Hi, I need a design for next year's big kit: a remote-control robot on tracks that a child of eight or older builds from bricks, pins and beams. It's for families who already own such sets, so everything has to fit the common system: 8 mm pitch, 4.9 mm pin holes with a 6.2 x 0.8 mm counterbore, 4.8 mm cross axles, 4.9 x 1.8 mm studs, 9.6 mm bricks and 3.2 mm plates. Kids rebuild these with bare hands, so no single pin or axle should take more than about 60 N to push in or pull out. It has to look alive when it drives: the head moves, something spins in one hand, the other hand opens and shuts and can nip a loose 5 g brick, and the eyes light up.

It should stay within 170 mm wide, 230 long and 240 high, and weigh under 600 g, because they'll pick it up by the head. Indoors only, carpet and hard floor. I want at least 0.12 m/s, turning on the spot on carpet, and a 10 degree ramp. It runs at 3.7 V from one rechargeable cell, charges from a USB lead, and gives 0.7 hours of play on a charge. It's driven from a phone or our existing handset. EN 71 and EN 62115 apply, so nobody gets at the cell without a tool.

We plan 60,000 kits a year, and the kit must leave the factory at $18 or less, boxed. We're a normal toy firm: our own toolroom and moulding hall, printing, welding and packing lines, plus the usual outside suppliers for electronics, stamped and turned metal, die castings, rubber, blow moulding, wire and textiles.

**Design reasoning**

**What the robot has to push**

I size everything for the full 600 g, or 5.9 N. A 10 degree ramp takes 5.9 x sin 10 = 1.0 N, shared by two tracks. Turning on carpet is harder. With friction of 0.8 and 84 mm of track on the floor, the scrubbing moment is about 0.8 x 5.9 x 84 / 4 = 99 N mm. The tracks stand 104 mm apart, so each must give 0.95 N. That sets the drive.

**Two motors for five movements**

A motor each for head, gripper and rotor would let every movement work alone. It would also add three motors, three reducers and three driver channels. At $18 I can't defend that, so there are two motors, one per track, and the robot steers by their difference. The right rear axle also turns an upright shaft through 12-tooth bevel gears, and this shaft works the head and both hands. The price is that they move only while the right track runs.

**A power unit that is also the torso**

Motors, reducers, board and cell sit in one closed case, 31.8 x 39.8 x 71.8 mm, between the tracks. Laid flat, its top would sink by 32 mm and more beams would have to bridge the gap to the shoulders. Standing up, it carries the frame on pins at its foot and top. Studs on its front take the belly covers.

A gear plate in the middle is the chassis. It carries gears, motors and board, walls the cell in, and its posts close the pin sockets, so a pin pushed in too far can't reach the cell. Two ABS halves go over it with three screws. Each half must pass over four gear pins and a motor boss at once, so their seats have 0.12 and 0.16 mm of play.

**Speed and torque at the tracks**

The motors are N20 cans: 3.7 V, 0.6 W, 15,500 rpm. Three 32:9 stages, a 21-tooth output driven by a 9-tooth pinion through an idler, and a 24:12 pair outside give (32/9)^3 x 21/9 x 2 = 210:1. The rear sprockets turn at 74 rpm. Ten links of 12 mm pass per turn, which makes 0.148 m/s.

I take a quarter of the motor's 1.4 N mm stall torque as rated, and 60% efficiency. Each rear axle then has 0.044 N m, or 2.3 N at the sprocket's 19.4 mm pitch radius. The turn needs 0.95 N, and I estimate 0.8 N more on the right for head and hands. With one 32:9 stage fewer there would be only about 0.6 N, or 1.1 N at the driver's current limit, and the right track would stall in a turn on carpet. The driver holds each motor to 0.29 A, which caps the axle at 0.077 N m.

The compound gears and idlers are acetal and run on 1.5 mm steel pins. The motor pinion and output gear are PA6.

**Track**

Each loop has 26 acetal links that snap together, so the child can open it anywhere. A flat loop round two sprockets would need 24. The third, raised sprocket is there for the looks and costs two links, a wheel, an axle, a bush, a short beam and a pin a side. Acetal suits the snap clips but grips a smooth floor poorly.

**A head that swings but never goes round**

The eyes need four leads from the case. A head that turned right round would need slip contacts. Instead, a pin 5.66 mm off the upright shaft's axis runs between two beams fixed to the neck axle, 24 mm ahead. The head swings asin(5.66/24) = 13.6 degrees each way, and a loop of slack in the leads is enough. The pin's 7.8 mm sleeve runs in an 8.2 mm gap.

**The hands**

The right shoulder shaft carries a crank, and a rod from it works the outer jaw. Two pairs of 8-tooth gears make the inner jaw mirror it. On the left, bevel gears and a shaft along the arm turn a pulley, and a silicone band drives the rotor at (10.8 + 0.6) / (3.35 + 0.6) = 2.9 times its speed. Gears would do this too, but the band slips when a finger stops the rotor.

**Fits for a child's fingers**

Plain interference on a stiff pin or hub is either loose or too tight. All hollow pins but the short stud pin therefore have a 4.84 mm body with play in the 4.9 mm hole, and two ribs at 4.98 mm that slits and slots let spring. Cross holes grip two opposite tips of the axle by 0.04 mm and are free elsewhere. I estimate up to 47 N for the tightest joint. The moulds must hold these faces to 0.01 mm; at ordinary toy tolerances some joints would be loose.

**Materials and moulds**

At 60,000 kits a year, with two or more copies of most pieces, injection moulding is the cheapest process. Beams, bricks, panels and sprockets are ABS. Pins, axles and links are acetal, because they spring or slide. Belly covers, tank rings and lenses are clear PC.

To save tools, one mould serves several colours and jobs. The 24-tooth gear drives both tracks, swings the head and cranks the gripper; one stepped cap makes the neck and all four tank ends. Most moulds need no slides; those for the links and the hollow pins are among the exceptions. Angle connectors have their axles moulded on, since sockets would need slanting slides.

Motors, cell, switch, plugs, LEDs, steel pins, screws, band and corrugated hose are bought.

**Building and service**

The factory fills the gear plate, plugs motors and cell in, and screws the case shut. The child then builds outward: frame, axles and sprockets, chest and arms, neck and collar, head, tanks, and tracks last. The head's tray goes onto the neck axle first, then a bush above it, and the child builds the head up on the tray, with a hand under it to take the push. The LEDs go in from behind while the head is open. Their leads drop through the collar's front window to a keyed plug at the case's front corner.

To charge, the upper belly cover pulls off its studs and the USB socket is behind it. The switch's knob stands out through that cover. The cell is changed only by opening the case.

**Check against the brief**

- Width: met, 152 of 170 mm; about 160 with the jaws wide open.
- Length: met, 200 of 230 mm; under 205 wherever the jaws stand.
- Height: met, 216 of 240 mm; about 222 with the antennas upright.
- Mass: estimated at 480 g; to be weighed.
- Speed: 0.148 m/s by calculation at 3.7 V and 15,500 rpm, unloaded. The 0.8 N for head and hands, of 9.1 N at full stall torque, leaves about 0.135 m/s on the right against the 0.12 asked; to be tested under load and with a nearly empty cell, since both slow the motor.
- Turning on carpet: 2.3 N against an estimated 1.8 N on the busier right side, without the track's own friction; to be tested.
- Ramp: met on torque, 0.5 N a track plus 0.8 N for head and hands against 2.3 N; the links' grip on a smooth ramp is to be tested. If they slip, their pin holes must get rubber plugs, not modelled so far.
- Running time: 400 mAh lasts 0.7 h at an average of 0.57 A. With both motors at their limit it's less. To be tested.
- 3.7 V and USB charging: met, by one 3.7 V cell and the board's charger.
- Phone and handset: the board carries a Bluetooth module, which suits a phone. Whether your handset uses Bluetooth I still have to ask you; the link to both is to be tested.
- Common system: met in its sizes; the grip on pieces from existing sets is to be tested.
- Hand forces: estimated at up to 47 N of the 60 N allowed; to be tested, also with both faces 0.01 mm tight, when a 0.04 mm grip becomes 0.06 mm and 47 N may become about 70 N, a miss. If the test shows more than 60 N, the gripping lengths must be cut.
- Lifting by the head: 5.9 N at rest against an estimated neck grip of 22 N; to be tested. A child who snatches it up at 1 g needs 2 x 5.9 = 11.8 N. The head tray's own grip of 11 N would miss that, so the head could come off and the robot fall. The neck axle therefore runs on through the tray into a bush, which grips it over about the same length and adds another 11 N. The axle's grip further down has to be tested too, and that of the studs between tray and bricks worked out, since they carry the same pull.
- Nipping a 5 g brick: partly missed. The jaws close on it but open again as the right track runs, so they can't carry it on a drive. There's no clutch, so a brick can stall the right motor; the controller drops that drive after a second. Before release the gripper's crank must get a slip clutch, so that the jaws stay shut on a brick until the right track reverses. Its form has to be worked out, and a slip torque that works the jaws but, together with what the head and the rotor take, stays below the 0.044 - 0.95 x 0.0194 = 0.026 N m that a turn on carpet leaves the right axle for head and hands; that torque has to be tested. The model doesn't yet have this clutch.
- Movement and eyes: met while the right track runs; missed in a turn on the left track alone, when head and hands stand still. The controller must keep the right track moving in every turn, unless you tell me that the pause will do.
- EN 71 and EN 62115: the cell is behind screws; the rest is to be tested.
- $18: not costed; pieces, tools, packing and box have to be added up before release. Two motors, shared moulds and tools mostly without slides serve it.

Two weak spots remain. In a stall the small gears spread on their pins, and I estimate a contact ratio barely over 1. And a child who holds the head still at mid-swing can load the neck axle with 0.077 / 5.66 x 29.7 = 0.40 N m, near what a 4.8 mm acetal cross will bear; near the ends of the swing the crank presses harder still, and it may push one of the lever's beams off its pins. So the lever must get a sprung coupling to the neck axle that gives by the whole swing, 27 degrees; it isn't drawn yet. The gears' contact ratio under load has to be worked out, and both need a stall test.

design.py (build123d, millimetres) builds the pieces and their assembly, and ends with product, the parts list, where each made piece names the folder of its shop programs. Part 1 of 3:

FILE: design.py
"""W.BOT: a tracked remote-control robot, built from moulded pins, beams, gears and bricks."""

import contextlib
import functools
import math

from build123d import *


# ---------------------------------------------------------------- the building system
GRID = 8  # holes and studs of the common pin-and-beam system
PLAY = 0.1  # off each face
HALF = GRID / 2 - PLAY  # half a beam's thickness
THIN = GRID / 4 - PLAY  # half a thin beam's
BEAM_R = 3.7
DRAFT, DRUM_DRAFT = 0.6, 1.3
LAND = 2.8  # a seat that grips is this long, without draft
GRIP = 0.04  # interference of pins, axles and studs; the system's moulds must hold these sizes to 0.01
CROSS_ROOM = 0.06  # a cross hole grips two opposite tips of its axle, and is so much wider elsewhere
RING_GRIP = GRIP / 2  # of a thin pin or bar in a hole that is closed all round
HOLE_D, COUNTERBORE_D, COUNTERBORE = 4.9, 6.2, 0.8
PIN_D, PIN_BORE, PIN_LIP, PIN_COLLAR, PIN_SLIT = HOLE_D + GRIP, 3.1, 5.2, 6.0, 1.2
PIN_BODY, PIN_RIB_D, PIN_RIB_W, PIN_SLOT = HOLE_D - 0.06, HOLE_D + 2 * GRIP, 1.2, 5  # hollow pins grip by two sprung ribs
AXLE_D, AXLE_ARM = 4.8, 1.85
ARM, ARM_R, ARM_FLAT = 12, 3.6, 3.3  # a connector's arm, from the middle of its eye
BRICK, PLATE, BRICK_ROOF = 9.6, 3.2, 1.2
STUD_D, STUD_H, BRICK_HOLE_Z = 4.9, 1.8, 5.8
BAR_D = 3.2
KNUCKLE_PIN_D, KNUCKLE_TONGUE = 2.4, 2.4

# ---------------------------------------------------------------- running gear
AXLE_Z, REAR_Y, FRONT_Y = 25, 32, -52
TOP_Y, TOP_Z = 8, 65
TRACK_X, TRACK_W = 52, 38
LINKS, LINK_PITCH, LINK_BAR = 26, 12, 3.0
LINK_IN, LINK_OUT = 2.8, 4.2  # the plate's two faces, from the hinge line
BIG_TEETH, SMALL_TEETH = 10, 6
BIG_R = LINK_PITCH / 2 / math.sin(math.pi / BIG_TEETH)
SMALL_R = LINK_PITCH / 2 / math.sin(math.pi / SMALL_TEETH)
LINK_TREAD = AXLE_Z - BIG_R
LINK_CLIP_X, LINK_LUG_X, CLOSING_LINK = 3.3, 5.5, 17
PHASE = 45  # of the cross axles in the take-off: the neck crank stands at mid stroke

# ---------------------------------------------------------------- power unit; places are (y, z)
CASE_X, CASE_Y, CASE_Z, CASE_WALL = 15.9, (-15.9, 23.9), (21.1, 92.9), 1.6
CEILING = CASE_X - CASE_WALL
LIP, LEAD_IN = 0.7, 0.3  # of the tongue between the halves; of bores and seats
CASE_SOCKETS = [(-8, AXLE_Z), (0, AXLE_Z), (0, 89), (16, 89)]
STOP_R, STOP_X = 2.75, GRID - PLAY  # the posts that are the sockets' floors
CASE_SCREWS = {(8, AXLE_Z): -90, (20, 53): 0, (8, 89): 90}  # with the way to the wall that each boss stands on
SCREW_WELL = {1: (2.25, 1.2, 2.4), -1: (1.4, 0.85, 8)}  # left and right: radius of the well, of the hole, and the floor
PORT_LABELS, PORT_COVER = (63, 70), (-8.5, 60)  # the panels on the front's edges, by z; the blank on each side
OUTPUT = (16, 33)
MODULE, PINION_TEETH, WHEEL_TEETH, OUTPUT_TEETH, SHIFT = 0.5, 9, 32, 21, 0.4
STAGE = MODULE * (PINION_TEETH + WHEEL_TEETH) / 2
WHEEL_W, PINION_W, OUTPUT_W = 1.8, 3.9, 3.6
STAGE_X = (3.7, 5.8, 7.9, 10.0)  # inner faces of the three wheels, and of the idler and the output gear
HUB_D, HUB_X, JOURNAL_D = 7.2, 6.7, 3  # the output gear's hub, its inner shoulder and the journal behind it
GEAR_PIN_D, GEAR_PIN_L, GEAR_PIN_X, BOSS_R, WEB, STEEL_GRIP = 1.5, 14, 0.7, 1.7, 1.2, 0.012
MOTOR_D, MOTOR_FLATS, MOTOR_L, MOTOR_SHAFT, MOTOR_X, MOTOR_TAB = 12, 10, 15, 1.0, 2.2, 4.6  # N20 can
MOTOR_BOSS, SHAFT_FLAT, PINION_L = 3.5, 0.2, 2.3
GEAR_PIN_ROOM, MOTOR_BOSS_ROOM = 0.12, 0.16  # play in the case's seats, so that each half goes over all of them at once
MOTOR_RPM, MOTOR_STALL, STALL_AMPS, EFFICIENCY = 15500, 0.0014, 0.67, 0.6  # at 3.7 V; N m
SENSE_OHMS = 0.68
LIMIT_AMPS = 0.2 / SENSE_OHMS  # the driver holds each motor to this current
CELL, CELL_Y, CELL_Z = (25, 27, 7), 8.3, 75.5  # 702525 pouch with its protection circuit
BAY_X, BAY_H, FOAM = 12.8, 8.3, (20, 20, 2)  # the cell may swell by a tenth into the foam

# ---------------------------------------------------------------- controller; it stands upright, and places on it are (x, z)
BOARD_X, BOARD_Y, BOARD_Z, BOARD_T = 14.1, -9, (29.4, 91), 1.2  # y is its back
PEG_D, PEGS, BOARD_SLOTS = 2, (59, 87.5), (37, 65)
NOTCH_X, MOTOR_NOTCH, CELL_NOTCH = 11, (56, 62), 83  # the leads pass round its edge here
USB_Z, LAMP_Z, SWITCH_Z = 65, 69.5, 77
SWITCH_BODY, SWITCH_TRAVEL, LEVER_W = (9, 3.6, 3.5), 2, 1.5  # JS202011 slide switch
KNOB_D, KNOB_L, KNOB_FLANGE = 4.3, 12.4, (9, 5.2, 1.1)
POLE_PITCH, SOCKET_FACE, SOCKET_H, PLUG_BACK, GRIP_BACK = 1.5, 4, 3.7, 5.6, 13.4  # JST ZH, from the middle of its footprint
MOTOR_SOCKET, EYE_SOCKET, CELL_SOCKET = (5.6, 59), (10.6, 73.5), (5.6, 86)
MOTOR_POLES, EYE_POLES, CELL_POLES = 2, 4, 3

# ---------------------------------------------------------------- torso
ARM_Z, DECK_Z, NECK_Y = 97, 105, 8
CRANK_R = GRID / math.sqrt(2)
COLLAR_D, COLLAR_H, COLLAR_Z = 64, 12.6, 133.1
COLLAR_PIN = (20, 8)
POST_X, POST_Z = 44, 146.6
RAIL_BEND, RAIL_TEE_X = 22.5, 20
KNUCKLE = (POST_X - RAIL_TEE_X) / math.cos(math.radians(RAIL_BEND)) - ARM
CHEST_AXLES = [(-40, ARM_Z), (-32, DECK_Z)]
PANEL_W, PANEL_WALL, PANEL_RIM, PANEL_LUG = 23.8, 1.6, 3.6, 3.0
BREAST_FACE = [(-35, 130.5), (-43, 127.6), (-53.5, 118.6), (-45.5, 88.5), (-42.5, 83)]
BREAST_BARREL, BARREL_R, BARREL_BORE = (-40.6, 86.4), 3.3, 3.2
BREAST_NOTCHES = [(0, 84, 6.4, 11), (-8.8, 83, 8, 10), (8.8, 83, 8, 10)]  # x, z, width, height
CHEST_FACE = [(-15, 131.5), (-27, 128.8), (-47, 114.8), (-45.5, 101.6)]
SHOULDER_FACE = [(-49.6, 139.3), (-62, 133.5), (-62, 121), (-59, 101.6)]  # as (-x, z)
FAIRING = [(-8.5, -3.5), (11, -3.5), (14.5, 0), (14.5, 16), (11.5, 23), (-8.5, 6.5)]  # from the upper chest axle
FIN_EDGE = [(-21, 0.6), (-21, 5), (-9, 28.5), (0, 33.5), (14, 34)]
FIN_EYE, FIN_LEAN, FIN_ROOT, FIN_WALL = (15, 30), 14, -3.2, 1.8
FIN_EYE_Z = FIN_ROOT + FIN_EYE[1] * math.tan(math.radians(FIN_LEAN)) + HALF - 1.2
BELLY_Z = 53
BELLY_NOTCH = (SWITCH_Z - BELLY_Z, 4.2)  # the switch's knob comes out here

# ---------------------------------------------------------------- hands
JAW_X, JAW_Y, JAW_OPEN, JAW_BEND, CRANK_TURN = (-60, -52), -48, 43, 67.5, 135
PULLEY_Y, PULLEY_X, PULLEY_R, PULLEY_GROOVE, BUSH_GROOVE, BAND_D = -24, 62, 12, 10.8, 3.35, 1.2
ROTOR_X, ROTOR_Y, ROTOR_R, BLADES = 52, -76, 19, 8

# ---------------------------------------------------------------- head and tanks
HEAD_Z, TRAY_H, TRAY_HOLE_X = 159, 2 * PLATE, 19.5
EYE_X, EYE_D, LENS_D, LED_D = 16, 24, 16.4, 3.0
EYE_Z = HEAD_Z + TRAY_H + BRICK_HOLE_Z
CREST_TILT, CREST_AT, CREST_HINGE = 17, (18.8, 195.1), (22, 188.6)
ROOF_Y, ROOF_Z = 12, HEAD_Z + TRAY_H + BRICK + 2 * PLATE
ANTENNA_X, ANTENNA_Y, ANTENNA_TILT, ANTENNA_L = 38, 16, 27, 50.4
CAP_D, CAP_STEP_D, CAP_H, CAP_STEP = 31, 24, 15, 7
TANK_D, TANK_X, TANK_TILT, TANK_RINGS = 32, 28, 45, 3
STRUT_FOOT, STRUT_RISE, BRACKET_Z = (REAR_Y, 121), 67.5, (73, 81)
TANK_L = 2 * CAP_H + TANK_RINGS * BRICK
HOSE_D, HOSE_ROOT, HOSE_BORE, HOSE_PITCH = 7.2, 5.8, AXLE_D - GRIP, 2.4
HOSE_FOOT = (52, 24, 125)
HOSE_WAY = [(54.5, 25.5, 143), (57.5, 31, 154), (56.5, 42, 164), (52, 57, 167), (44, 80, 162), (35, 98, 149), (29.5, 103, 135)]

X, Y, Z = Vector(1, 0, 0), Vector(0, 1, 0), Vector(0, 0, 1)
UP = (Align.CENTER, Align.CENTER, Align.MIN)


def cos(degrees):
    return math.cos(math.radians(degrees))


def sin(degrees):
    return math.sin(math.radians(degrees))


def polar(radius, degrees, about=(0, 0)):
    return about[0] + radius * cos(degrees), about[1] + radius * sin(degrees)


def bearing(a, b):
    """The direction from a to b, in degrees."""
    return math.degrees(math.atan2(b[1] - a[1], b[0] - a[0]))


def lean(depth, radius=0):
    """What the draft takes off over that depth; a wide drum has more."""
    return depth * math.tan(math.radians(DRUM_DRAFT if radius > 6 else DRAFT))


def at(origin, z=Z, x=X):
    """A place, by where a piece's own z and x point."""
    return Location(Plane(origin, x_dir=x, z_dir=z))


IDLER_PIN = polar(MODULE * (WHEEL_TEETH + OUTPUT_TEETH) / 2, 160.5, OUTPUT)
THIRD_PIN = polar(STAGE, 51, IDLER_PIN)
SECOND_PIN = polar(STAGE, 161.5, THIRD_PIN)
FIRST_PIN = {1: polar(STAGE, 88, SECOND_PIN), -1: polar(STAGE, 51, SECOND_PIN)}
MOTOR_AT = {1: polar(STAGE, 102, FIRST_PIN[1]), -1: polar(STAGE, 37, FIRST_PIN[-1])}
GEAR_ENDS = [x + WHEEL_W + PINION_W + PLAY for x in STAGE_X[:3]] + [STAGE_X[3] + OUTPUT_W + PLAY]
GEAR_PINS = {side: (first, SECOND_PIN, THIRD_PIN, IDLER_PIN) for side, first in FIRST_PIN.items()}
GEARING = (WHEEL_TEETH / PINION_TEETH) ** 3 * OUTPUT_TEETH / PINION_TEETH * 24 / 12
TANK_AXIS = Vector(0, sin(TANK_TILT), cos(TANK_TILT))
STRUT_KNEE = polar(2 * ARM, STRUT_RISE, STRUT_FOOT)
STRUT_BEND = polar(2 * ARM + 2 * GRID, 0, STRUT_KNEE)
STRUT_END = polar(2 * GRID, -TANK_TILT, STRUT_BEND)
TANK_TOP = polar(-GRID / 2, 90 - TANK_TILT, polar(GRID, -TANK_TILT, STRUT_END))
TANK_FOOT = polar(-TANK_L, 90 - TANK_TILT, TANK_TOP)
BRACKET_HOLES = [polar(math.dist(TANK_FOOT, (REAR_Y, z)), bearing(TANK_FOOT, (REAR_Y, z)) - 90 + TANK_TILT) for z in BRACKET_Z]


# ================================================================ features that many pieces share
def turned(*profile):
    """A solid of revolution about z, from (radius, z) corners."""
    with BuildPart() as part:
        with BuildSketch(Plane.XZ):
            Polygon(*profile, align=None)
        revolve(axis=Axis.Z)
    return part.part


def both_ways(*half):
    """A profile from its upper half, which starts at z = 0."""
    return [(r, -z) for r, z in half[:0:-1]] + list(half)


def raised(sketch, height):
    """A sketch drawn up from z = 0 with draft."""
    with BuildPart() as part:
        extrude(sketch, amount=height, taper=DRAFT)
    return part.part


def slab(sketch, half):
    """A sketch drawn up and down with draft, from a parting at z = 0."""
    with BuildPart() as part:
        extrude(sketch, amount=half, taper=DRAFT)
        mirror(about=Plane.XY)
    return part.part


def peg(radius, height, top=None):
    """A round boss on z = 0 with draft."""
    return turned((0, 0), (radius, 0), (top or radius - lean(height, radius), height), (0, height))


def eye(radius=BEAM_R, half=HALF):
    return turned((0, -half), *both_ways((radius, 0), (radius - lean(half, radius), half)), (0, half))


def oblong(length, width, radius=0):
    with BuildSketch() as sketch:
        RectangleRounded(length, width, radius) if radius else Rectangle(length, width)
    return sketch.sketch


def outline(corners, radius=0):
    clockwise = sum(a[0] * b[1] - a[1] * b[0] for a, b in zip(corners, corners[1:] + corners[:1])) < 0
    with BuildSketch() as sketch:
        Polygon(*(corners[::-1] if clockwise else corners), align=None)
        if radius:
            fillet(sketch.vertices(), radius)
    return sketch.sketch


def slot(length, radius=BEAM_R):
    """A beam's outline from its first hole, at the origin, along x."""
    with BuildSketch() as sketch:
        with Locations((length / 2, 0)):
            SlotCenterToCenter(length, 2 * radius)
    return sketch.sketch


def cross(grow=0, room=0):
    """The section of the system's cross axle. A hole for it has room everywhere but at the two tips on x."""
    with BuildSketch() as sketch:
        Rectangle(GRID, AXLE_ARM + grow + room)
        Circle((AXLE_D + grow) / 2, mode=Mode.INTERSECT)
        Rectangle(AXLE_ARM + grow + room, GRID)
        Circle((AXLE_D + grow + room) / 2, mode=Mode.INTERSECT)
    return sketch.sketch


def cross_way(*stations):
    """A cross-shaped core through (z, oversize) stations."""
    with BuildPart() as part:
        loft([Pos(0, 0, z) * cross(grow, CROSS_ROOM).face() for z, grow in stations], ruled=True)
    return part.part


@functools.cache
def pin_hole(half=HALF):
    """The system's round hole, with a lead-in and a counterbore at each end."""
    floor, r, big = half - COUNTERBORE, HOLE_D / 2, COUNTERBORE_D / 2
    side = both_ways((r, 0), (r, floor - 0.3), (r + 0.2, floor), (big, floor), (big + 0.04, half + PLAY))
    return turned((0, -half - PLAY), *[p for p in side if p[1]], (0, half + PLAY))


@functools.cache
def open_hole():
    """The round hole with a counterbore at its upper end only; the pin's lip comes out in the open."""
    floor, r, big = HALF - COUNTERBORE, HOLE_D / 2, COUNTERBORE_D / 2
    return turned((0, -HALF), (r, -HALF), (r, floor - 0.3), (r + 0.2, floor), (big, floor), (big + 0.04, HALF + PLAY), (0, HALF + PLAY))


@functools.cache
def cross_hole(half=HALF):
    """Grips a cross axle in its middle, and opens toward both ends."""
    land = min(LAND, half - 0.5)
    drafted = [(half - 0.4, 2 * lean(half - 0.4 - land) - GRIP)] * (half > HALF)
    side = [(land, -GRIP), *drafted, (half + PLAY, 0.3 - CROSS_ROOM)]
    return cross_way(*[(-z, grow) for z, grow in side[::-1]], *side)


@functools.cache
def cross_socket(depth=GRID):
    """A blind cross hole from z = 0 down; it grips near its floor."""
    return cross_way((-depth, -GRIP), (LAND - depth, -GRIP), (-0.5, 2 * lean(depth - LAND - 0.5) - GRIP), (PLAY, 0.4 - CROSS_ROOM))


def cross_shank(low, high):
    """A length of cross axle with rounded ends."""
    r = AXLE_D / 2
    with BuildPart() as part:
        extrude(Pos(0, 0, low) * cross(), amount=high - low)
        for z, way in ((low, 1), (high, -1)):
            add(turned((r - 0.7, z - way * 0.2), (r + 0.2, z - way * 0.2), (r + 0.2, z + way * 0.7)), mode=Mode.SUBTRACT)
    return part.part


def pin_side(length, diameter=PIN_D):
    """The side of a friction pin from its collar, at z = 0, to the lip at its tip, which slopes both ways so that the pin comes out again."""
    r, tip = diameter / 2, length - PLAY
    return [(PIN_COLLAR / 2, 0.7), (r, 0.7), (r, tip - 0.7), (PIN_LIP / 2, tip - 0.5), (PIN_LIP / 2, tip - 0.4), (r - 0.15, tip)]


def pin_slit(depth, diameter=PIN_D):
    """Splits a pin that deep from its tip at z = 0. Toward the slit, where it can't yield, the lip runs out into the body."""
    with BuildPart() as part:
        Box(PIN_SLIT, GRID, 2 * depth)
        with BuildSketch():
            Rectangle(GRID, GRID)
            SlotOverall(PIN_LIP + GRIP, diameter, mode=Mode.SUBTRACT)
        extrude(amount=1, both=True)
    return part.part


@functools.cache
def pin_end(length=GRID):
    """A split pin that is moulded on a piece, from z = 0 up; its slit is open along y."""
    with BuildPart() as part:
        add(turned((0, -1), (PIN_COLLAR / 2, -1), *pin_side(length), (0, length - PLAY)))
        add(Pos(0, 0, length) * pin_slit(length - 1), mode=Mode.SUBTRACT)
    return part.part


def stand(solid, *places):
    """Copies of a feature."""
    return [(place if isinstance(place, Location) else Pos(*place)) * solid for place in places]


def outward(degrees, reach):
    """A place in the xy plane whose z points away from the origin, with y up."""
    return at(polar(reach, degrees), (cos(degrees), sin(degrees), 0), (-sin(degrees), cos(degrees), 0))


def tooth_flank(module, teeth, shift, addendum, backlash, dedendum):
    """An involute flank as (radius, half angle): its root, its foot, its middle and its tip."""
    pitch = module * teeth / 2
    base, root, tip = pitch * cos(20), pitch + module * (shift - dedendum), pitch + module * (shift + addendum)
    involute = lambda r: math.degrees(math.sqrt(max((r / base) ** 2 - 1, 0)) - math.acos(min(base / r, 1)))
    thick = module * (math.pi / 2 + 2 * shift * math.tan(math.radians(20))) - backlash
    foot = max(base, root + 0.35 * module)
    return [(r, math.degrees(thick / 2 / pitch) + involute(pitch) - involute(r)) for r in (root, foot, (foot + tip) / 2, tip)]


def toothed(flank, teeth, turn=0):
    """A gear's outline from one flank; the first tooth points to turn."""
    with BuildSketch() as sketch:
        with BuildLine():
            for k in range(teeth):
                middle = turn + 360 * k / teeth
                rise, fall = ([polar(r, middle + way * a) for r, a in flank] for way in (-1, 1))
                for side in (rise, fall):
                    Line(*side[:2])
                    ThreePointArc(*side[1:])
                Line(rise[-1], fall[-1])
                Line(fall[0], polar(flank[0][0], middle + 360 / teeth - flank[0][1]))
        make_face()
    return sketch.sketch


def spur(teeth, module=1, shift=0, addendum=0.85, turn=0, dedendum=1.25):
    return toothed(tooth_flank(module, teeth, shift, addendum, 0.12 * module, dedendum), teeth, turn)


# ================================================================ beams and frames
@functools.cache
def beam_pocket():
    """Cores a beam's face between the rims of two holes, on one side; it lies midway between them."""
    with BuildPart() as part:
        with BuildSketch(Plane.XY.offset(HALF)):
            with Locations((0, 2.1)):
                Rectangle(GRID / 2, 1.6)
            with GridLocations(GRID, 0, 2, 1):
                Circle(COUNTERBORE_D / 2 + 0.55, mode=Mode.SUBTRACT)
        extrude(amount=-COUNTERBORE, taper=3)
    return part.part


def beam_pockets(holes, half):
    """Between neighbouring round holes, in both faces; a thin beam has none."""
    middles = [x + GRID / 2 for x in holes if x + GRID in holes and half == HALF]
    return stand(beam_pocket(), *[at((x, 0, 0), up * Z, along * X) for x in middles for up in (1, -1) for along in (1, -1)])


def beam(holes, half=HALF):
    """A beam along x. A letter a hole: o round and + cross, both along z; y round, along y."""
    with BuildPart() as part:
        add(slab(slot(GRID * (len(holes) - 1)), half))
        for k, letter in enumerate(holes):
            with Locations(Location((GRID * k, 0, 0), (90 * (letter == "y"), 0, 0))):
                add(cross_hole(half) if letter == "+" else pin_hole(half), mode=Mode.SUBTRACT)
        if pockets := beam_pockets([GRID * k for k, letter in enumerate(holes) if letter == "o"], half):
            add(pockets, mode=Mode.SUBTRACT)
    return part.part


def make_beam_2():
    return beam("o" * 2)


def make_beam_3():
    return beam("o" * 3)


def make_beam_4():
    return beam("o" * 4)


def make_beam_5():
    return beam("o" * 5)


def make_beam_7():
    return beam("o" * 7)


def make_beam_8():
    return beam("o" * 8)


def make_beam_9():
    return beam("o" * 9)


def make_beam_11():
    return beam("o" * 11)


def make_thin_beam_5():
    return beam("o" * 5, THIN)


def make_chest_beam():
    return beam("+" + "o" * 8)


def make_alternating_beam():
    return beam("oyoyo")


def make_deck_block():
    return beam("ooyo")


def make_shoulder_block():
    return beam("ooyyo")


def make_jaw_carrier():
    return beam("ooy")


def make_neck_block():
    return beam("y+y")


def make_jaw_block():
    """A groove in each face joins its three cross holes."""
    with BuildPart() as part:
        add(beam("+++"))
        add(stand(raised(oblong(2 * GRID, 1.3), 2), at((GRID, 0, -HALF)), at((GRID, 0, HALF), -Z)), mode=Mode.SUBTRACT)
    return part.part


def stepped_beam(before, after, half=HALF):
    """Two rows of holes, a pitch and a half apart."""
    holes = [GRID * (k + 0.5 * (k >= before)) for k in range(before + after)]
    gap = GRID * (before - 0.25)
    with BuildPart() as part:
        add(slab(slot(holes[-1]), half))
        add(stand(pin_hole(half), *[(x, 0) for x in holes]) + beam_pockets(holes, half), mode=Mode.SUBTRACT)
        add(stand(raised(oblong(2.6, 4.4, 0.8), half - 0.6), at((gap, 0, -half)), at((gap, 0, half), -Z)), mode=Mode.SUBTRACT)
    return part.part


def make_track_beam():
    return stepped_beam((REAR_Y - FRONT_Y) // GRID, 1)


def make_arm_beam():
    return stepped_beam(2, 14)


def make_guard_beam():
    return stepped_beam(2, 4, THIN)


def bearer(pin_length):
    """Carries the spine shaft between the two rails."""
    with BuildPart() as part:
        add(Pos(-GRID, 0) * beam("ooo"))
        add(stand(pin_end(pin_length), outward(0, ARM), outward(180, ARM)))
        with GridLocations(GRID, 0, 3, 1):
            add(pin_hole(), mode=Mode.SUBTRACT)
    return part.part


def make_lower_bearer():
    return bearer(1.5 * GRID)


def make_upper_bearer():
    return bearer(2.5 * GRID)


def make_bevel_fork():
    """Holds the rear axles and the spine shaft square to each other; y is up."""
    inside, outside = GRID + PLAY, ARM - PLAY
    half = [(inside, inside), (inside, -BEAM_R), (outside, -BEAM_R), (outside, outside)]
    with BuildPart() as part:
        add(slab(outline(half + [(-x, y) for x, y in half[::-1]]), BEAM_R))
        with BuildSketch(Plane.YZ):  # round the legs' ends
            Rectangle(GRID, 2 * GRID, align=(Align.MAX, Align.CENTER))
            Circle(BEAM_R + 0.05, mode=Mode.SUBTRACT)
        extrude(amount=2 * ARM, both=True, mode=Mode.SUBTRACT)
        add(stand(pin_end(), *[Pos(x, 0) * outward(90, ARM) for x in (-GRID, GRID)]))
        add(stand(peg(1, 3), *[at((x, 10.4, z * BEAM_R), -z * Z) for x in (-8.6, 8.6) for z in (1, -1)]), mode=Mode.SUBTRACT)
        bore = peg(HOLE_D / 2, 4.2, HOLE_D / 2 + 0.05)
        add(stand(bore, *[outward(a, GRID) for a in (0, 90, 180)]), mode=Mode.SUBTRACT)
    return part.part


def make_deck_frame():
    """Ties the two sides together over the power unit, and is the neck's lower bearing."""
    with BuildPart() as part:
        add(slab(oblong(2 * CASE_X, 3 * GRID + 1, 1), HALF))
        for way in (1, -1):
            window = raised(oblong(17.6, 9.4, 0.6), HALF)
            add(stand(window, *[at((0, y, -way * HALF), way * Z) for y in (-6.2, 6.2)]), mode=Mode.SUBTRACT)
        add(eye())
        with GridLocations(ARM, 0, 3, 1):
            add(pin_hole(), mode=Mode.SUBTRACT)
        with Locations(*[at((s * ARM, y, 0), s * X, Y) for s in (1, -1) for y in (-GRID, GRID)]):
            add(open_hole(), mode=Mode.SUBTRACT)
    return part.part


def make_grille():
    """A block with five windows toward -y; its cross hole takes the collar rail's post."""
    with BuildPart() as part:
        add(slab(Pos(GRID, -2) * oblong(3 * GRID - 2 * PLAY, 2 * BEAM_R + 4, 0.6), HALF))
        add(stand(pin_hole(), (0, 0), (GRID, 0)) + stand(cross_hole(), (2 * GRID, 0)), mode=Mode.SUBTRACT)
        window = raised(oblong(3.3, 5.4), 3.8)
        add(stand(window, *[at((GRID + 4.5 * k, -BEAM_R - 4.1, 0), Y) for k in range(-2, 3)]), mode=Mode.SUBTRACT)
    return part.part


def make_tank_bracket():
    """Two pin holes for the rail, and a socket along x for the tank's axle."""
    low, high = BRACKET_HOLES
    with BuildPart() as part:
        add(stand(slab(slot(GRID), HALF), Pos(*low) * Rot(0, 0, bearing(low, high))))
        add(slab(outline([(low[0], low[1] - 3), (-7, -2.8), (-7, 2.8), high]), 1.5))
        with Locations(outward(180, PLAY)):
            Cylinder(ARM_R, GRID + 1.4, align=UP)
        add(stand(pin_hole(), low, high) + stand(cross_socket(GRID - PLAY), outward(0, -PLAY)), mode=Mode.SUBTRACT)
    return part.part


# ================================================================ pins, axles, bushes, connectors
def pin_waist(length):
    """The radius of a hollow pin's bore at its middle, where two drafted cores meet."""
    return PIN_BORE / 2 - lean(length / 2 + 2)


def sprung_pin(low, top):
    """A hollow pin from its collar at z = 0 up to top, and down to low if it has a second end. Its body has play in the hole;
    two ribs grip, and give way to a slit at each tip and a slot in each grid between."""
    bore, rib = PIN_BORE / 2, PIN_RIB_D / 2
    foot = [(bore, PLAY + low), *[(r, -z) for r, z in pin_side(-low, PIN_BODY)[::-1]]] if low else [(bore, -0.7), (PIN_COLLAR / 2, -0.7)]
    length = top - PLAY - foot[0][1]
    with BuildPart() as part:
        add(turned(*foot, *pin_side(top, PIN_BODY), (bore, top - PLAY), (pin_waist(length), top - PLAY - length / 2)))
        start, end = low + 0.6 if low else 0, top - 0.6
        add(turned((2, start), (rib, start), (rib, end), (2, end)) & Solid.make_box(GRID, PIN_RIB_W, 2 * top, Plane((-GRID / 2, -PIN_RIB_W / 2, -top))))
        add(stand(pin_slit(4.5, PIN_BODY), *[(0, 0, z) for z in (low, top) if z]), mode=Mode.SUBTRACT)
        for z in range(GRID // 2, int(top) - GRID + 1, GRID):
            with BuildSketch(Plane.XZ):
                with Locations((0, z)):
                    SlotOverall(PIN_SLOT, PIN_SLIT, rotation=90)
            extrude(amount=GRID, both=True, mode=Mode.SUBTRACT)
    return part.part


def pin(grids):
    """A friction pin: one grid below its collar, the rest above."""
    return sprung_pin(-GRID, (grids - 1) * GRID)


def make_pin_2():
    return pin(2)


def make_pin_3():
    return pin(3)


def make_pin_3_5():
    return pin(3.5)


def make_pin_4():
    return pin(4)


def make_stud_pin():
    """Half a grid of pin under a hollow stud."""
    bore, r = PIN_BORE / 2, STUD_D / 2
    with BuildPart() as part:
        add(turned((bore, -STUD_H), (r, -STUD_H), (r, 0), (PIN_COLLAR / 2, 0), *pin_side(GRID / 2), (bore, GRID / 2 - PLAY)))
        add(Pos(0, 0, GRID / 2) * pin_slit(3.8), mode=Mode.SUBTRACT)
    return part.part


def make_head_pin():
    """Three grids long, with its collar at one end, so that it can go in last."""
    return sprung_pin(0, 3 * GRID)


def make_axle_pin():
    with BuildPart() as part:
        add(Rot(180, 0, 0) * pin_end())
        add(cross_shank(0, GRID - PLAY))
        with Locations((0, 0, 0.1)):
            add(turned((0.01, 0), (4, 0), (4, 1), (0.01, 1)) - cross_shank(-2, 3), mode=Mode.SUBTRACT)
    return part.part


def axle(grids):
    return cross_shank(PLAY, grids * GRID - PLAY)


def make_axle_2():
    return axle(2)


def make_axle_3():
    return axle(3)


def make_axle_5():
    return axle(5)


def make_axle_6():
    return axle(6)


def make_axle_6_5():
    return axle(6.5)


def make_axle_7():
    return axle(7)


def make_axle_9():
    return axle(9)


def make_axle_10():
    return axle(10)


def make_axle_10_5():
    return axle(10.5)


def make_axle_11():
    return axle(11)


def stop_axle(grids):
    """Its head lies in a counterbore."""
    with BuildPart() as part:
        add(cross_shank(PLAY, grids * GRID - PLAY))
        Cylinder(PIN_COLLAR / 2, COUNTERBORE, align=UP)
    return part.part


def make_stop_axle_2():
    return stop_axle(2)


def make_stop_axle_3():
    return stop_axle(3)


def make_stop_axle_4_5():
    return stop_axle(4.5)


def make_stop_axle_5():
    return stop_axle(5)


def make_bush():
    with BuildPart() as part:
        add(turned((0, -HALF), *both_ways((3.35, 0), (3.35, 2.3), (BEAM_R, 2.6), (BEAM_R, HALF)), (0, HALF)))
        add(cross_hole(), mode=Mode.SUBTRACT)
    return part.part


def make_half_bush():
    """Its groove is also the rotor's pulley."""
    with BuildPart() as part:
        add(turned((0, -THIN), *both_ways((BUSH_GROOVE, 0), (BUSH_GROOVE, 0.4), (3.8, 0.9), (3.8, THIN)), (0, THIN)))
        add(cross_hole(THIN), mode=Mode.SUBTRACT)
    return part.part


def make_sleeve():
    with BuildPart() as part:
        add(eye(HALF))
        add(cross_hole(), mode=Mode.SUBTRACT)
    return part.part


def make_spacer():
    with BuildPart() as part:
        add(eye())
        add(pin_hole(), mode=Mode.SUBTRACT)
    return part.part


def make_post_sleeve():
    half = BRICK / 2 - PLAY
    with BuildPart() as part:
        with BuildSketch() as octagon:
            RegularPolygon(BEAM_R, 8, major_radius=False, rotation=22.5)
        add(slab(octagon.sketch, half))
        add(cross_hole(half), mode=Mode.SUBTRACT)
    return part.part


def make_joiner():
    with BuildPart() as part:
        add(eye(BEAM_R, GRID - PLAY))
        add(cross_hole(GRID - PLAY), mode=Mode.SUBTRACT)
    return part.part


def eye_on(stem, hole):
    """An eye about z, with a stem along x."""
    with BuildPart() as part:
        add(eye())
        add(stem)
        add(hole, mode=Mode.SUBTRACT)
    return part.part


def arm_flats():
    """Four flats along a connector's arm, which lies on z."""
    with BuildPart() as part:
        Box(2 * ARM_FLAT, 2 * ARM_FLAT, 2 * ARM, align=UP)
    return part.part


def arm_slots(mouth):
    """A window each side, along y, into the socket of an arm that lies on z."""
    with BuildPart() as part:
        with BuildSketch(Plane.XZ):
            with Locations((0, mouth - 4)):
                SlotOverall(4.6, 1.1, rotation=90)
        extrude(amount=GRID, both=True)
    return part.part


def socket_arm():
    with BuildPart() as part:
        Cylinder(ARM_R, ARM - PLAY, align=UP)
        add(arm_flats(), mode=Mode.INTERSECT)
        add([Pos(0, 0, ARM - PLAY) * cross_socket(GRID - PLAY), arm_slots(ARM)], mode=Mode.SUBTRACT)
    return outward(0, 0) * part.part


def make_pin_eye():
    return eye_on(outward(0, GRID / 2) * pin_end(), pin_hole())


def make_pin_cross_eye():
    return eye_on(outward(0, GRID / 2) * pin_end(), cross_hole())


def make_post_eye():
    return eye_on(outward(0, 0) * cross_shank(2, 3.5 * GRID), cross_hole())


def make_connector():
    return eye_on(socket_arm(), pin_hole())


def make_hub_connector():
    return eye_on(socket_arm(), cross_hole())


def make_rod_eye():
    """Its bore is waisted, so that the crank rod can rise and fall."""
    with BuildPart() as part:
        add(eye(BEAM_R + 0.2, 3.5))
        add(socket_arm())
        add(turned((0, -4), *both_ways((HOLE_D / 2, 0), (HOLE_D / 2, 0.5), (2.85, 4)), (0, 4)), mode=Mode.SUBTRACT)
    return part.part


def elbow(angle, hole):
    """An angle connector, cored from below. Its two axles are moulded on, for want of slanting slides"""
    with BuildPart() as part:
        add(eye())
        for way in (0, angle):
            with Locations(outward(way, 0)):
                add(peg(ARM_R if way else ARM_R - 0.02, ARM - PLAY, ARM_R - 0.05) & arm_flats())
                add(cross_shank(GRID, ARM + GRID - 2 * PLAY))
            with Locations(Rot(0, 0, way) * Pos(7.3, 0, -ARM_R)):
                add(raised(oblong(6.6, 2.6, 0.8), 5.6), mode=Mode.SUBTRACT)
        add(hole, mode=Mode.SUBTRACT)
    return part.part


def make_elbow_157():
    return elbow(180 - RAIL_BEND, pin_hole())


def make_elbow_135():
    return elbow(180 - TANK_TILT, pin_hole())


def make_elbow_112():
    return elbow(180 - STRUT_RISE, pin_hole())


def make_jaw_elbow():
    return elbow(180 - JAW_BEND, cross_hole())


def knuckle(ears, hole):
    """Half a knuckle joint about z: ears from one z to another, and along x a waisted socket with a window each side."""
    mouth = KNUCKLE - PLAY
    waist = [(ARM_R, 6.6), (ARM_FLAT, 6.9), (ARM_FLAT, mouth - 1.5), (ARM_R, mouth - 1.2)]
    with BuildPart() as part:
        add(outward(0, 0) * turned((0, 4.2), (ARM_R, 4.2), *waist, (ARM_R, mouth), (0, mouth)))
        for low, high in ears:
            extrude(Pos(0, 0, low) * slot(3.4, 2.8), amount=high - low)
        add([outward(0, mouth) * cross_socket(GRID - PLAY), outward(0, 0) * Rot(0, 0, 90) * arm_slots(KNUCKLE)], mode=Mode.SUBTRACT)
        Hole(hole / 2)
    return part.part


def make_knuckle_fork():
    inside = KNUCKLE_TONGUE / 2 + PLAY
    return knuckle([(inside, 3.2), (-3.2, -inside)], KNUCKLE_PIN_D - RING_GRIP)


def make_knuckle_tongue():
    return knuckle([(-KNUCKLE_TONGUE / 2, KNUCKLE_TONGUE / 2)], KNUCKLE_PIN_D + 2 * PLAY)


def make_knuckle_pin():
    with BuildPart() as part:
        Cylinder(KNUCKLE_PIN_D / 2, 6.8)
        chamfer(part.edges().filter_by(GeomType.CIRCLE), 0.3)
        with Locations((0, 0, 3.2)):  # the head lies on the upper ear
            Cylinder(1.7, 0.7, align=UP)
    return part.part


# ================================================================ gears, wheels and track
def make_gear_8():
    """Its teeth stand a quarter pitch off the cross, so that two jaws mesh in mirrored places."""
    with BuildPart() as part:
        extrude(spur(8, addendum=0.8, turn=11.25, dedendum=0.95), amount=HALF, both=True)
        add(turned((0, -HALF), *both_ways((5, 0), (5, 2.3), (3.8, 2.3), (3.8, HALF)), (0, HALF)), mode=Mode.INTERSECT)  # the tips stop short of the ends
        add(cross_hole(), mode=Mode.SUBTRACT)
    return part.part


def make_gear_12():
    with BuildPart() as part:
        extrude(spur(12), amount=2.5, both=True)
        add(eye())
        add(cross_hole(), mode=Mode.SUBTRACT)
    return part.part


def make_gear_24():
    """Its four pin holes make it a crank disc too."""
    with BuildPart() as part:
        extrude(spur(24, addendum=0.75), amount=THIN, both=True)
        add(stand(peg(9, 2), at((0, 0, -0.9), -Z), at((0, 0, 0.9))), mode=Mode.SUBTRACT)
        add(eye(3.3))
        with PolarLocations(CRANK_R, 4, start_angle=45):
            add(eye(3.85))
        with PolarLocations(CRANK_R, 4, start_angle=45):
            add(pin_hole(), mode=Mode.SUBTRACT)
        add(cross_hole(), mode=Mode.SUBTRACT)
    return part.part


def bevel_teeth(apex):
    """Twelve mitre teeth of module 1 between 4.1 and 8 from the apex of their cones, which lies at that z."""
    cone = 6 / cos(45)
    flank = tooth_flank(1, 2 * cone, 0, 0.8, 0.18, 1.1)
    rays = [(math.tan(math.pi / 4 + math.atan(r / cone - 1)), a / cos(45)) for r, a in flank]
    with BuildPart() as part:
        loft([Pos(0, 0, apex - h) * toothed([(h * t, a) for t, a in rays], 12, 7.5).face() for h in (GRID, GRID / 2 + PLAY)], ruled=True)
        Cylinder(6.7, 3 * GRID, mode=Mode.INTERSECT)
    return part.part


def make_bevel_gear():
    with BuildPart() as part:
        add(bevel_teeth(6))
        split(bisect_by=Plane.XY.offset(-THIN))
        with Locations((0, 0, -THIN)):
            Cylinder(6.75, 0.9, align=UP)
        add(cross_hole(THIN), mode=Mode.SUBTRACT)
    return part.part


def make_double_bevel():
    with BuildPart() as part:
        add(bevel_teeth(GRID))
        mirror(about=Plane.XY)
        add(cross_hole(), mode=Mode.SUBTRACT)
    return part.part


def sprocket(teeth, pitch_r, tip_r, drum_r):
    """A notched disc on a drum; the first notch lies on x."""
    with BuildPart() as part:
        with BuildSketch():
            Circle(tip_r)
            with PolarLocations(pitch_r, teeth):
                Circle(LINK_BAR / 2 + 0.1, mode=Mode.SUBTRACT)
                Polygon((-1, -1.2), (2, -3.7), (2, 3.7), (-1, 1.2), align=None, mode=Mode.SUBTRACT)
        extrude(amount=THIN, both=True)
        add(eye(drum_r, GRID - PLAY))
        add(stand(peg(drum_r - 1.3, GRID - 1), at((0, 0, -GRID)), at((0, 0, GRID), -Z)), mode=Mode.SUBTRACT)
        add(eye())
        if teeth == BIG_TEETH:
            with PolarLocations(GRID, 6):
                add(eye(4.4))
                add(pin_hole(), mode=Mode.SUBTRACT)
        add(cross_hole(), mode=Mode.SUBTRACT)
    return part.part


def make_large_sprocket():
    return sprocket(BIG_TEETH, BIG_R, BIG_R + 1.2, 15.5)


def make_small_sprocket():
    return sprocket(SMALL_TEETH, SMALL_R, SMALL_R + 0.9, 8.6)


def make_track_link():
    """Its bar lies on x and its two clips one pitch on along y; z points to the sprocket."""
    mid, bar = LINK_PITCH / 2, LINK_BAR / 2
    with BuildPart() as part:
        with Locations((0, mid, -LINK_OUT)):
            Box(TRACK_W, LINK_PITCH - 0.3, LINK_OUT - LINK_IN, align=UP)
        with BuildSketch(Plane.YZ):  # two tread ribs
            for y in (mid - 2.9, mid + 2.9):
                Polygon((y - 1.1, -LINK_OUT), (y - 0.7, -LINK_TREAD), (y + 0.7, -LINK_TREAD), (y + 1.1, -LINK_OUT), align=None)
        extrude(amount=TRACK_W / 2 - 1.2, both=True)
        with BuildSketch(Plane.XY.offset(-LINK_OUT)):  # a frame between the ribs, and a rim round each hole
            with Locations((0, mid)):
                Rectangle(7, 5)
                Rectangle(5, 5, mode=Mode.SUBTRACT)
            with Locations((-GRID, mid), (GRID, mid)):
                Circle(COUNTERBORE_D / 2 + 0.7)
        extrude(amount=-0.8)
        with BuildSketch():  # room for the clips of the link behind
            Rectangle(2 * LINK_LUG_X + 2, 3.6)
            with Locations((-LINK_CLIP_X, 0), (LINK_CLIP_X, 0)):
                Rectangle(2.4, 8.6)
        extrude(amount=-GRID, mode=Mode.SUBTRACT)
        with BuildSketch(Plane.YZ) as lug:
            Circle(2)
            Polygon((0.5, -1.9), (1.8, -1.9), (1.8, -LINK_IN), (4.4, -LINK_IN), (1.6, 1.2), align=None)
        with BuildSketch(Plane.YZ) as clip:
            with Locations((LINK_PITCH, 0)):
                Circle(2.55)
                Polygon((-3.2, -LINK_IN), (-0.15, -LINK_IN), (-0.15, 0), (-2.5, 0.4), align=None)
                Circle(bar + PLAY, mode=Mode.SUBTRACT)
                Polygon((-1.2, 0.5), (1.2, 0.5), (1.2, 1.2), (1.7, 3), (-1.7, 3), (-1.2, 1.2), align=None, mode=Mode.SUBTRACT)
        for side in (1, -1):
            extrude(Pos(side * LINK_LUG_X, 0, 0) * lug.sketch, amount=1, both=True)
            extrude(Pos(side * LINK_CLIP_X, 0, 0) * clip.sketch, amount=1, both=True)
        Cylinder(bar, 2 * LINK_LUG_X, rotation=(0, 90, 0))
        with Locations((-GRID, mid, -LINK_OUT), (GRID, mid, -LINK_OUT)):
            Cylinder(3.4, 2.4, align=UP)
            Cylinder(HOLE_D / 2, GRID, mode=Mode.SUBTRACT)
            Cylinder(COUNTERBORE_D / 2, 2, align=(Align.CENTER, Align.CENTER, Align.MAX), mode=Mode.SUBTRACT)
    return part.part


def make_pulley():
    with BuildPart() as part:
        add(turned((0, -THIN), *both_ways((PULLEY_GROOVE, 0), (PULLEY_GROOVE, 0.45), (PULLEY_R, 1), (PULLEY_R, THIN)), (0, THIN)))
        add(stand(peg(9.8, 1.2, 10.8), at((0, 0, -0.8), -Z), at((0, 0, 0.8))), mode=Mode.SUBTRACT)
        Cylinder(BEAM_R, 2 * THIN)
        with PolarLocations(7.1, 6):
            Hole(2.3)
        add(cross_hole(THIN), mode=Mode.SUBTRACT)
    return part.part


def make_band():
    """Round the pulley, at the origin, and the half bush on the rotor's axle, along x."""
    big, small, span = PULLEY_GROOVE + BAND_D / 2, BUSH_GROOVE + BAND_D / 2, PULLEY_Y - ROTOR_Y
    off = math.degrees(math.acos((big - small) / span))
    with BuildPart() as part:
        with BuildLine() as path:
            Line(polar(big, off), polar(small, off, (span, 0)))
            ThreePointArc(*[polar(small, a, (span, 0)) for a in (off, 0, -off)])
            Line(polar(small, -off, (span, 0)), polar(big, -off))
            ThreePointArc(*[polar(big, a) for a in (-off, 180, off)])
        with BuildSketch(path.wire() ^ 0):
            Circle(BAND_D / 2)
        sweep(path=path.wire())
    return part.part


def make_rotor():
    """A wheel of swept claws, each pocketed from both sides; it thins toward the tips."""
    def claw(root, belly, tip, back):
        with BuildSketch() as sketch:
            with BuildLine():
                ThreePointArc(polar(*root[0]), polar(*belly), polar(*tip[0]))
                Line(polar(*tip[0]), polar(*tip[1]))
                ThreePointArc(polar(*tip[1]), polar(*back), polar(*root[1]))
                Line(polar(*root[1]), polar(*root[0]))
            make_face()
        return sketch.sketch

    blade = claw([(5.2, -19), (5.2, 17)], (13, -18.5), [(ROTOR_R, 5), (ROTOR_R - 0.3, 8.5)], (12, 9))
    pocket = claw([(7.4, -7.5), (7.4, 2.5)], (12.6, -13.5), [(16.6, -3), (16.4, 2)], (12, 3.5))
    with BuildPart() as part:
        with PolarLocations(0, BLADES):
            add(slab(blade, HALF))
        add(turned((0, -HALF), *both_ways((ROTOR_R + 1, 0), (ROTOR_R + 1, 1.6), (10, HALF)), (0, HALF)), mode=Mode.INTERSECT)
        add(eye(6.5))
        for way in (1, -1):
            with PolarLocations(0, BLADES):
                add(extrude(Pos(0, 0, way * 0.7) * pocket, amount=way * HALF, taper=-DRAFT, mode=Mode.PRIVATE), mode=Mode.SUBTRACT)
            add(at((0, 0, way * 1.3), way * Z) * turned((3.5, 0), (5, 0), (5.05, 3), (3.45, 3)), mode=Mode.SUBTRACT)
        add(cross_hole(), mode=Mode.SUBTRACT)
    return part.part

def make_finger():
    """A bow on a stem; the stem, along -x, goes into the jaw block."""
    with BuildPart() as part:
        with BuildLine() as bow:
            FilletPolyline((11, -11.8), (7.6, -5), (7.6, 5), (11, 11.8), radius=4)
        with BuildSketch(bow.wire() ^ 0):
            Circle(BAR_D / 2)
        sweep(path=bow.wire())
        fillet(part.faces().filter_by(GeomType.PLANE).edges(), 1.1)
        extrude(outline([(2.5, -3.2), (7.4, -4.6), (7.4, 4.6), (2.5, 3.2)]), amount=1, both=True)
        with Locations((2.2, 0, 0)):
            Box(4.2, 3.4, 5.2)
        with Locations((4.85, 0, 0)):  # the window in front of the clip
            Box(1.1, 3.4, GRID, mode=Mode.SUBTRACT)
        add(outward(180, -1) * cross_shank(0, GRID + 0.8))
    return part.part


# ================================================================ panels
def behind(face, depth):
    """A panel's line, from top to bottom, moved inward by depth."""
    ways = [bearing(a, b) + 90 for a, b in zip(face, face[1:])]
    ways = [ways[0] % 360 - 360 * (ways[0] % 360 > 180), *[w % 360 - 360 * (w % 360 > 180) for w in ways], ways[-1] % 360 - 360 * (ways[-1] % 360 > 180)]
    return [polar(depth / cos((b - a) / 2), (a + b) / 2, p) for p, a, b in zip(face, ways, ways[1:])]


def strip(face, outside, inside, width):
    """What lies between two depths behind a panel's line, with rounded bends; it narrows toward -y."""
    front, back = min(y for y, z in face), max(y for y, z in face) + GRID
    with BuildPart() as part:
        with BuildSketch(Plane.YZ):
            with BuildLine():
                lines = [behind(face, depth) for depth in (outside, inside)]
                for line, depth in zip(lines, (outside, inside)):
                    FilletPolyline(*line, radius=max(4 - depth, 0.5))
                Line(lines[0][0], lines[1][0])
                Line(lines[0][-1], lines[1][-1])
            make_face()
        extrude(amount=width, both=True)
        add(at((0, back, 110), -Y) * raised(oblong(width, 120), back - front + 1), mode=Mode.INTERSECT)
    return part.part


def shell_panel(face):
    """A channel that looks toward -y, open at both ends."""
    longer = [polar(1, bearing(face[1], face[0]), face[0]), *face[1:-1], polar(1, bearing(face[-2], face[-1]), face[-1])]
    with BuildPart() as part:
        add(strip(face, 0, PANEL_RIM, PANEL_W))
        add(strip(longer, PANEL_WALL, PANEL_RIM + 0.3, PANEL_W - 2 * PANEL_WALL), mode=Mode.SUBTRACT)
    return part.part


def lug(root, y, z, x):
    """A web from a panel's back, between the two root points, out to an eye at (y, z)."""
    start = min(p[0] for p in root)
    with BuildPart() as part:
        with BuildSketch(Plane.YZ):
            Polygon(root[0], root[1], polar(3.5, -85, (y, z)), polar(3.5, 85, (y, z)), align=None)
            with Locations((y, z)):
                Circle(3.5)
        extrude(amount=GRID, both=True)
        add(at((0, start - 1, z), Y) * raised(oblong(PANEL_LUG + 0.3, 40), 40), mode=Mode.INTERSECT)
    return Pos(x, 0, 0) * part.part


def axle_ways(x):
    """Cross holes for the two chest axles, through a lug at x."""
    way = cross_way((-1.8, -GRIP), (1.8, -GRIP))
    return stand(way, *[at((x, y, z), X, Y) for y, z in CHEST_AXLES])


def notch(x, z, width, height):
    return at((x, -70, z), Y) * raised(oblong(width, height), 60)


def make_breast_panel():
    with BuildPart() as part:
        add(shell_panel(BREAST_FACE))
        with Locations((0, *BREAST_BARREL)):  # a web from the wall to the barrel
            Box(PANEL_W - 1.2, BARREL_R + 0.3, BARREL_R - 0.02, align=(Align.CENTER, Align.MAX, Align.MIN))
        add([notch(0, 129.5, 7.6, 8), *[notch(*sizes) for sizes in BREAST_NOTCHES]], mode=Mode.SUBTRACT)
        with Locations(at((0, *BREAST_BARREL), X, Y)):  # a barrel along its lower edge, behind two ribs
            Cylinder(BARREL_R, PANEL_W - 1)
            add(turned((0, -ARM), *both_ways((BARREL_BORE / 2, 0), (BARREL_BORE / 2 + lean(ARM), ARM)), (0, ARM)), mode=Mode.SUBTRACT)
        for x in (-6.2, 6.2):
            add([lug([(-47.8, 101), (-45.7, 93)], *CHEST_AXLES[0], x), lug([(-50.1, 109.6), (-48, 101.5)], *CHEST_AXLES[1], x)])
            add(axle_ways(x), mode=Mode.SUBTRACT)
    return part.part


def make_chest_panel():
    with BuildPart() as part:
        add(shell_panel(CHEST_FACE))
        add(notch(0, 103, 7.6, 9), mode=Mode.SUBTRACT)
        for x in (-6.2, 6.2):
            add(lug([(-45.2, 109.6), (-44.5, 101.2)], *CHEST_AXLES[1], x))
            add(axle_ways(x)[1], mode=Mode.SUBTRACT)
        add(at((0, -45, 101.2), Y) * raised(oblong(10.6, 2.4), 6))
        with Locations(at((0, *CHEST_AXLES[0]), X, Y)):  # the barrel under the notch
            add(eye())
            add(cross_hole(), mode=Mode.SUBTRACT)
    return part.part


def make_shoulder_panel():
    """Two hollow pegs go into the deck block."""
    with BuildPart() as part:
        add(shell_panel(SHOULDER_FACE))
        add([notch(0, 140, 7.6, 7), notch(0, 100, 7.6, 7)], mode=Mode.SUBTRACT)
        with Locations(*[at((x, -58.4, DECK_Z), Y) for x in (-GRID, GRID)]):
            add(turned((0, 0), (3, 0), (2.88, 10.3), (PIN_D / 2 + 0.02, 10.3), (PIN_D / 2 - 0.05, 17.3), (1.5, 17.3), (1.3, 2), (0, 2)))
    return part.part


def fairing():
    """Closes the chest's side; its boss, at the origin, takes the upper chest axle, and its lip reaches the chest panel."""
    (y0, z0), (y1, z1) = FAIRING[-2:]
    with BuildPart() as part:
        extrude(Pos(0, 0, -THIN) * outline(FAIRING, 1.2), amount=2)
        Cylinder(3.4, 2 * THIN)
        with BuildSketch():
            with Locations(Pos((y0 + y1) / 2, (z0 + z1) / 2) * Rot(0, 0, bearing((y1, z1), (y0, z0))) * Pos(0, -0.9)):
                Rectangle(math.dist((y0, z0), (y1, z1)) - 3, 1.4)
        extrude(amount=-5.7, taper=DRAFT)
        add(cross_hole(THIN), mode=Mode.SUBTRACT)
    return part.part


def mirrored(piece):
    with BuildPart() as part:
        add(piece)
        mirror(about=Plane.XY, mode=Mode.REPLACE)
    return part.part


def make_left_fairing():
    return fairing()


def make_right_fairing():
    return mirrored(fairing())


def fin_layer(thickness):
    """From the fin's leaning back outward."""
    return Pos(0, 0, FIN_ROOT) * Rot(FIN_LEAN, 0, 0) * Solid.make_box(100, 100, thickness, Plane((-50, -20, 0)))


def fin():
    """A wall that leans toward +z, with a flange and an eye on that side; the pin at its foot points to -y."""
    low = Pos(0, 0, FIN_ROOT - 1)
    flange = [*behind(FIN_EDGE, 0.2), *behind(FIN_EDGE, -1.7)[::-1]]
    with BuildPart() as part:
        add(low * raised(outline([*FIN_EDGE, (17.5, 28), (4, 0.6)]), 20) & fin_layer(FIN_WALL))
        add(low * raised(outline(flange), 20) & fin_layer(4))
        add(stand(peg(BEAM_R, 2 * HALF), (*FIN_EYE, FIN_EYE_Z - HALF)))
        add(slab(outline([(-3.6, 0.2), (3.6, 0.2), (3.6, 3), (-3.6, 3)]), 3.3))
        add(outward(-90, 0) * pin_end())
        add(stand(pin_hole(), (*FIN_EYE, FIN_EYE_Z)), mode=Mode.SUBTRACT)
        add(low * Pos(FIN_EYE[0] - 10, FIN_EYE[1] - 0.6) * peg(2.5, 20) & fin_layer(0.8), mode=Mode.SUBTRACT)  # a dimple beside the eye
    return part.part


def make_left_fin():
    return fin()


def make_right_fin():
    return mirrored(fin())


def make_collar():
    """A ribbed drum on a spoked floor; its hub is the neck's upper bearing."""
    r = COLLAR_D / 2
    ribs = [p for z in (1.4, 4.1, 6.8) for p in ((r, z), (r - 1, z + 0.4), (r - 1, z + 1.2), (r, z + 1.6))]
    with BuildPart() as part:
        add(turned((0, 0), (r, 0), *ribs, (r, 9.6), (r - 1.2, 10), (r - 1.2, COLLAR_H), (r - 2.5, COLLAR_H), (r - 2.7, 1.6), (0, 1.6)))
        with BuildSketch():  # windows for the eyes' leads
            with PolarLocations(18.5, 4):
                SlotOverall(15, 7.4)
        extrude(amount=2, mode=Mode.SUBTRACT)
        spots = [(0, 0), *[(i * COLLAR_PIN[0], j * COLLAR_PIN[1]) for i in (1, -1) for j in (1, -1)]]
        add(stand(peg(3.9, 2 * HALF), *spots))
        add(stand(pin_hole(), *[(*p, HALF) for p in spots]), mode=Mode.SUBTRACT)
    return part.part


def make_cap():
    """A stepped wheel with six holes: the neck, and both ends of each tank."""
    r, small, step = CAP_D / 2, CAP_STEP_D / 2, CAP_H - CAP_STEP
    outside = [(r, PLAY), (r - 0.1, step - 1.2), (r - 1.2, step - 1), (r - 1.3, step), (small + 0.1, step), (small, CAP_H)]
    with BuildPart() as part:
        add(turned((r - 1.3, PLAY), *outside, (0, CAP_H), (0, CAP_H - 2 * HALF), (small - 0.4, CAP_H - 2 * HALF), (small, step - 2.2), (r - 1.4, step - 2.4)))
        with Locations((0, 0, CAP_H - HALF)):
            add(cross_hole(), mode=Mode.SUBTRACT)
            with PolarLocations(GRID, 6):
                add(pin_hole(), mode=Mode.SUBTRACT)
        for radius, reach in ((1.15, 9.5), (0.8, 4.8)):  # cored from below
            add(stand(peg(radius, 6), *[(*polar(reach, 30 + 60 * k), CAP_H - 2 * HALF) for k in range(6)]), mode=Mode.SUBTRACT)
    return part.part


def make_tank_ring():
    r, half = TANK_D / 2, BRICK / 2 - 0.05
    with BuildPart() as part:
        add(eye(r, half))
        add(Pos(0, 0, half) * Rot(180, 0, 0) * peg(r - 1.4, BRICK - 1.5), mode=Mode.SUBTRACT)
        add(stand(peg(3.9, BRICK - 1), (0, 0, -half + 0.5)))
        add(stand(turned((2.3, 0), (3.5, 0), (3.43, 6), (2.37, 6)), *[(*polar(9.4, a), 1 - half) for a in (45, 135, 225, 315)]))
        add(cross_hole(half), mode=Mode.SUBTRACT)
        add(stand(peg(HOLE_D / 2, 3), *[Pos(0, 0, 0.6) * outward(a, r - 2.4) for a in (0, 90, 180, 270)]), mode=Mode.SUBTRACT)
    return part.part


def hose(side):
    """Ribbed tube from its stub on the shoulder, over the fin, to the tank's axle."""
    points = [Vector(side * x, y, z) for x, y, z in (HOSE_FOOT, *HOSE_WAY, (TANK_X, *TANK_TOP))]
    points[-1] += TANK_AXIS * 0.2
    start, end = points[0] + Z * GRID, points[-1] + TANK_AXIS * 5.2
    path = Wire([Edge.make_line(points[0], start), Edge.make_spline([start, *points[1:-1], end], [Z, -TANK_AXIS]), Edge.make_line(end, points[-1])])
    ribs, across, outer, inner = round(path.length / HOSE_PITCH), X, [], []
    for k in range(ribs):
        for part_of, d in ((0, HOSE_ROOT), (0.25, HOSE_D), (0.6, HOSE_D), (0.85, HOSE_ROOT)):
            where, way = path @ ((k + part_of) / (ribs - 0.15)), path % ((k + part_of) / (ribs - 0.15))
            across = (across - way * across.dot(way)).normalized()
            outer.append(Wire.make_circle(d / 2, Plane(where, across, way)))
            if part_of == 0 or (k, part_of) == (ribs - 1, 0.85):
                inner.append(Wire.make_circle(HOSE_BORE / 2, Plane(where, across, way)))
    walls = [face for rings in (outer, inner) for face in Shell.make_loft(rings, ruled=True).faces()]
    return Solid(Shell(walls + [Face(outer[k], [inner[k]]) for k in (0, -1)])).fix()


def make_left_hose():
    return hose(1)


def make_right_hose():
    return hose(-1)


# ================================================================ bricks
def grid_of(nx, ny):
    return [((i - (nx - 1) / 2) * GRID, (j - (ny - 1) / 2) * GRID) for i in range(nx) for j in range(ny)]


def brick_body(nx, ny, height):
    return raised(oblong(nx * GRID - 2 * PLAY, ny * GRID - 2 * PLAY), height)


def studs(spots, z, hollow=False):
    r = STUD_D / 2
    side = [(r, -0.3), (r, STUD_H - 0.2), (r - 0.2, STUD_H)]
    return stand(turned((1.5 * hollow, -0.3), *side, (1.5 * hollow, STUD_H)), *[(x, y, z) for x, y in spots])


def underside(nx, ny, depth):
    """The room under a brick: its walls and its tubes, or pins, grip the studs."""
    reach = STUD_D - GRIP
    with BuildPart() as part:
        add(raised(oblong((nx - 1) * GRID + reach, (ny - 1) * GRID + reach), depth))
        if min(nx, ny) > 1:
            r = GRID / math.sqrt(2) - reach / 2
            tube = turned((2.28, 0), (r, 0), (r + lean(depth), depth), (2.28 - lean(depth), depth))
            add(stand(tube, *grid_of(nx - 1, ny - 1)), mode=Mode.SUBTRACT)
        elif nx > 1:
            r = GRID / 2 - reach / 2
            add(stand(peg(r, depth, r + lean(depth)), *grid_of(nx - 1, 1)), mode=Mode.SUBTRACT)
            if depth > PLATE:  # ribs tie the pins to the walls
                rib = raised(oblong(1.2 + 2 * lean(depth), GRID), depth)
                add(stand(rib, *[at((x, y, depth), -Z) for x, y in grid_of(nx - 1, 1)]), mode=Mode.SUBTRACT)
    return part.part


def brick(nx, ny, height, spots=None):
    """A brick, a plate or, without studs, a tile; it stands on z = 0."""
    with BuildPart() as part:
        add(brick_body(nx, ny, height))
        add(underside(nx, ny, height - BRICK_ROOF), mode=Mode.SUBTRACT)
        if spots != []:
            add(studs(spots or grid_of(nx, ny), height))
    return part.part
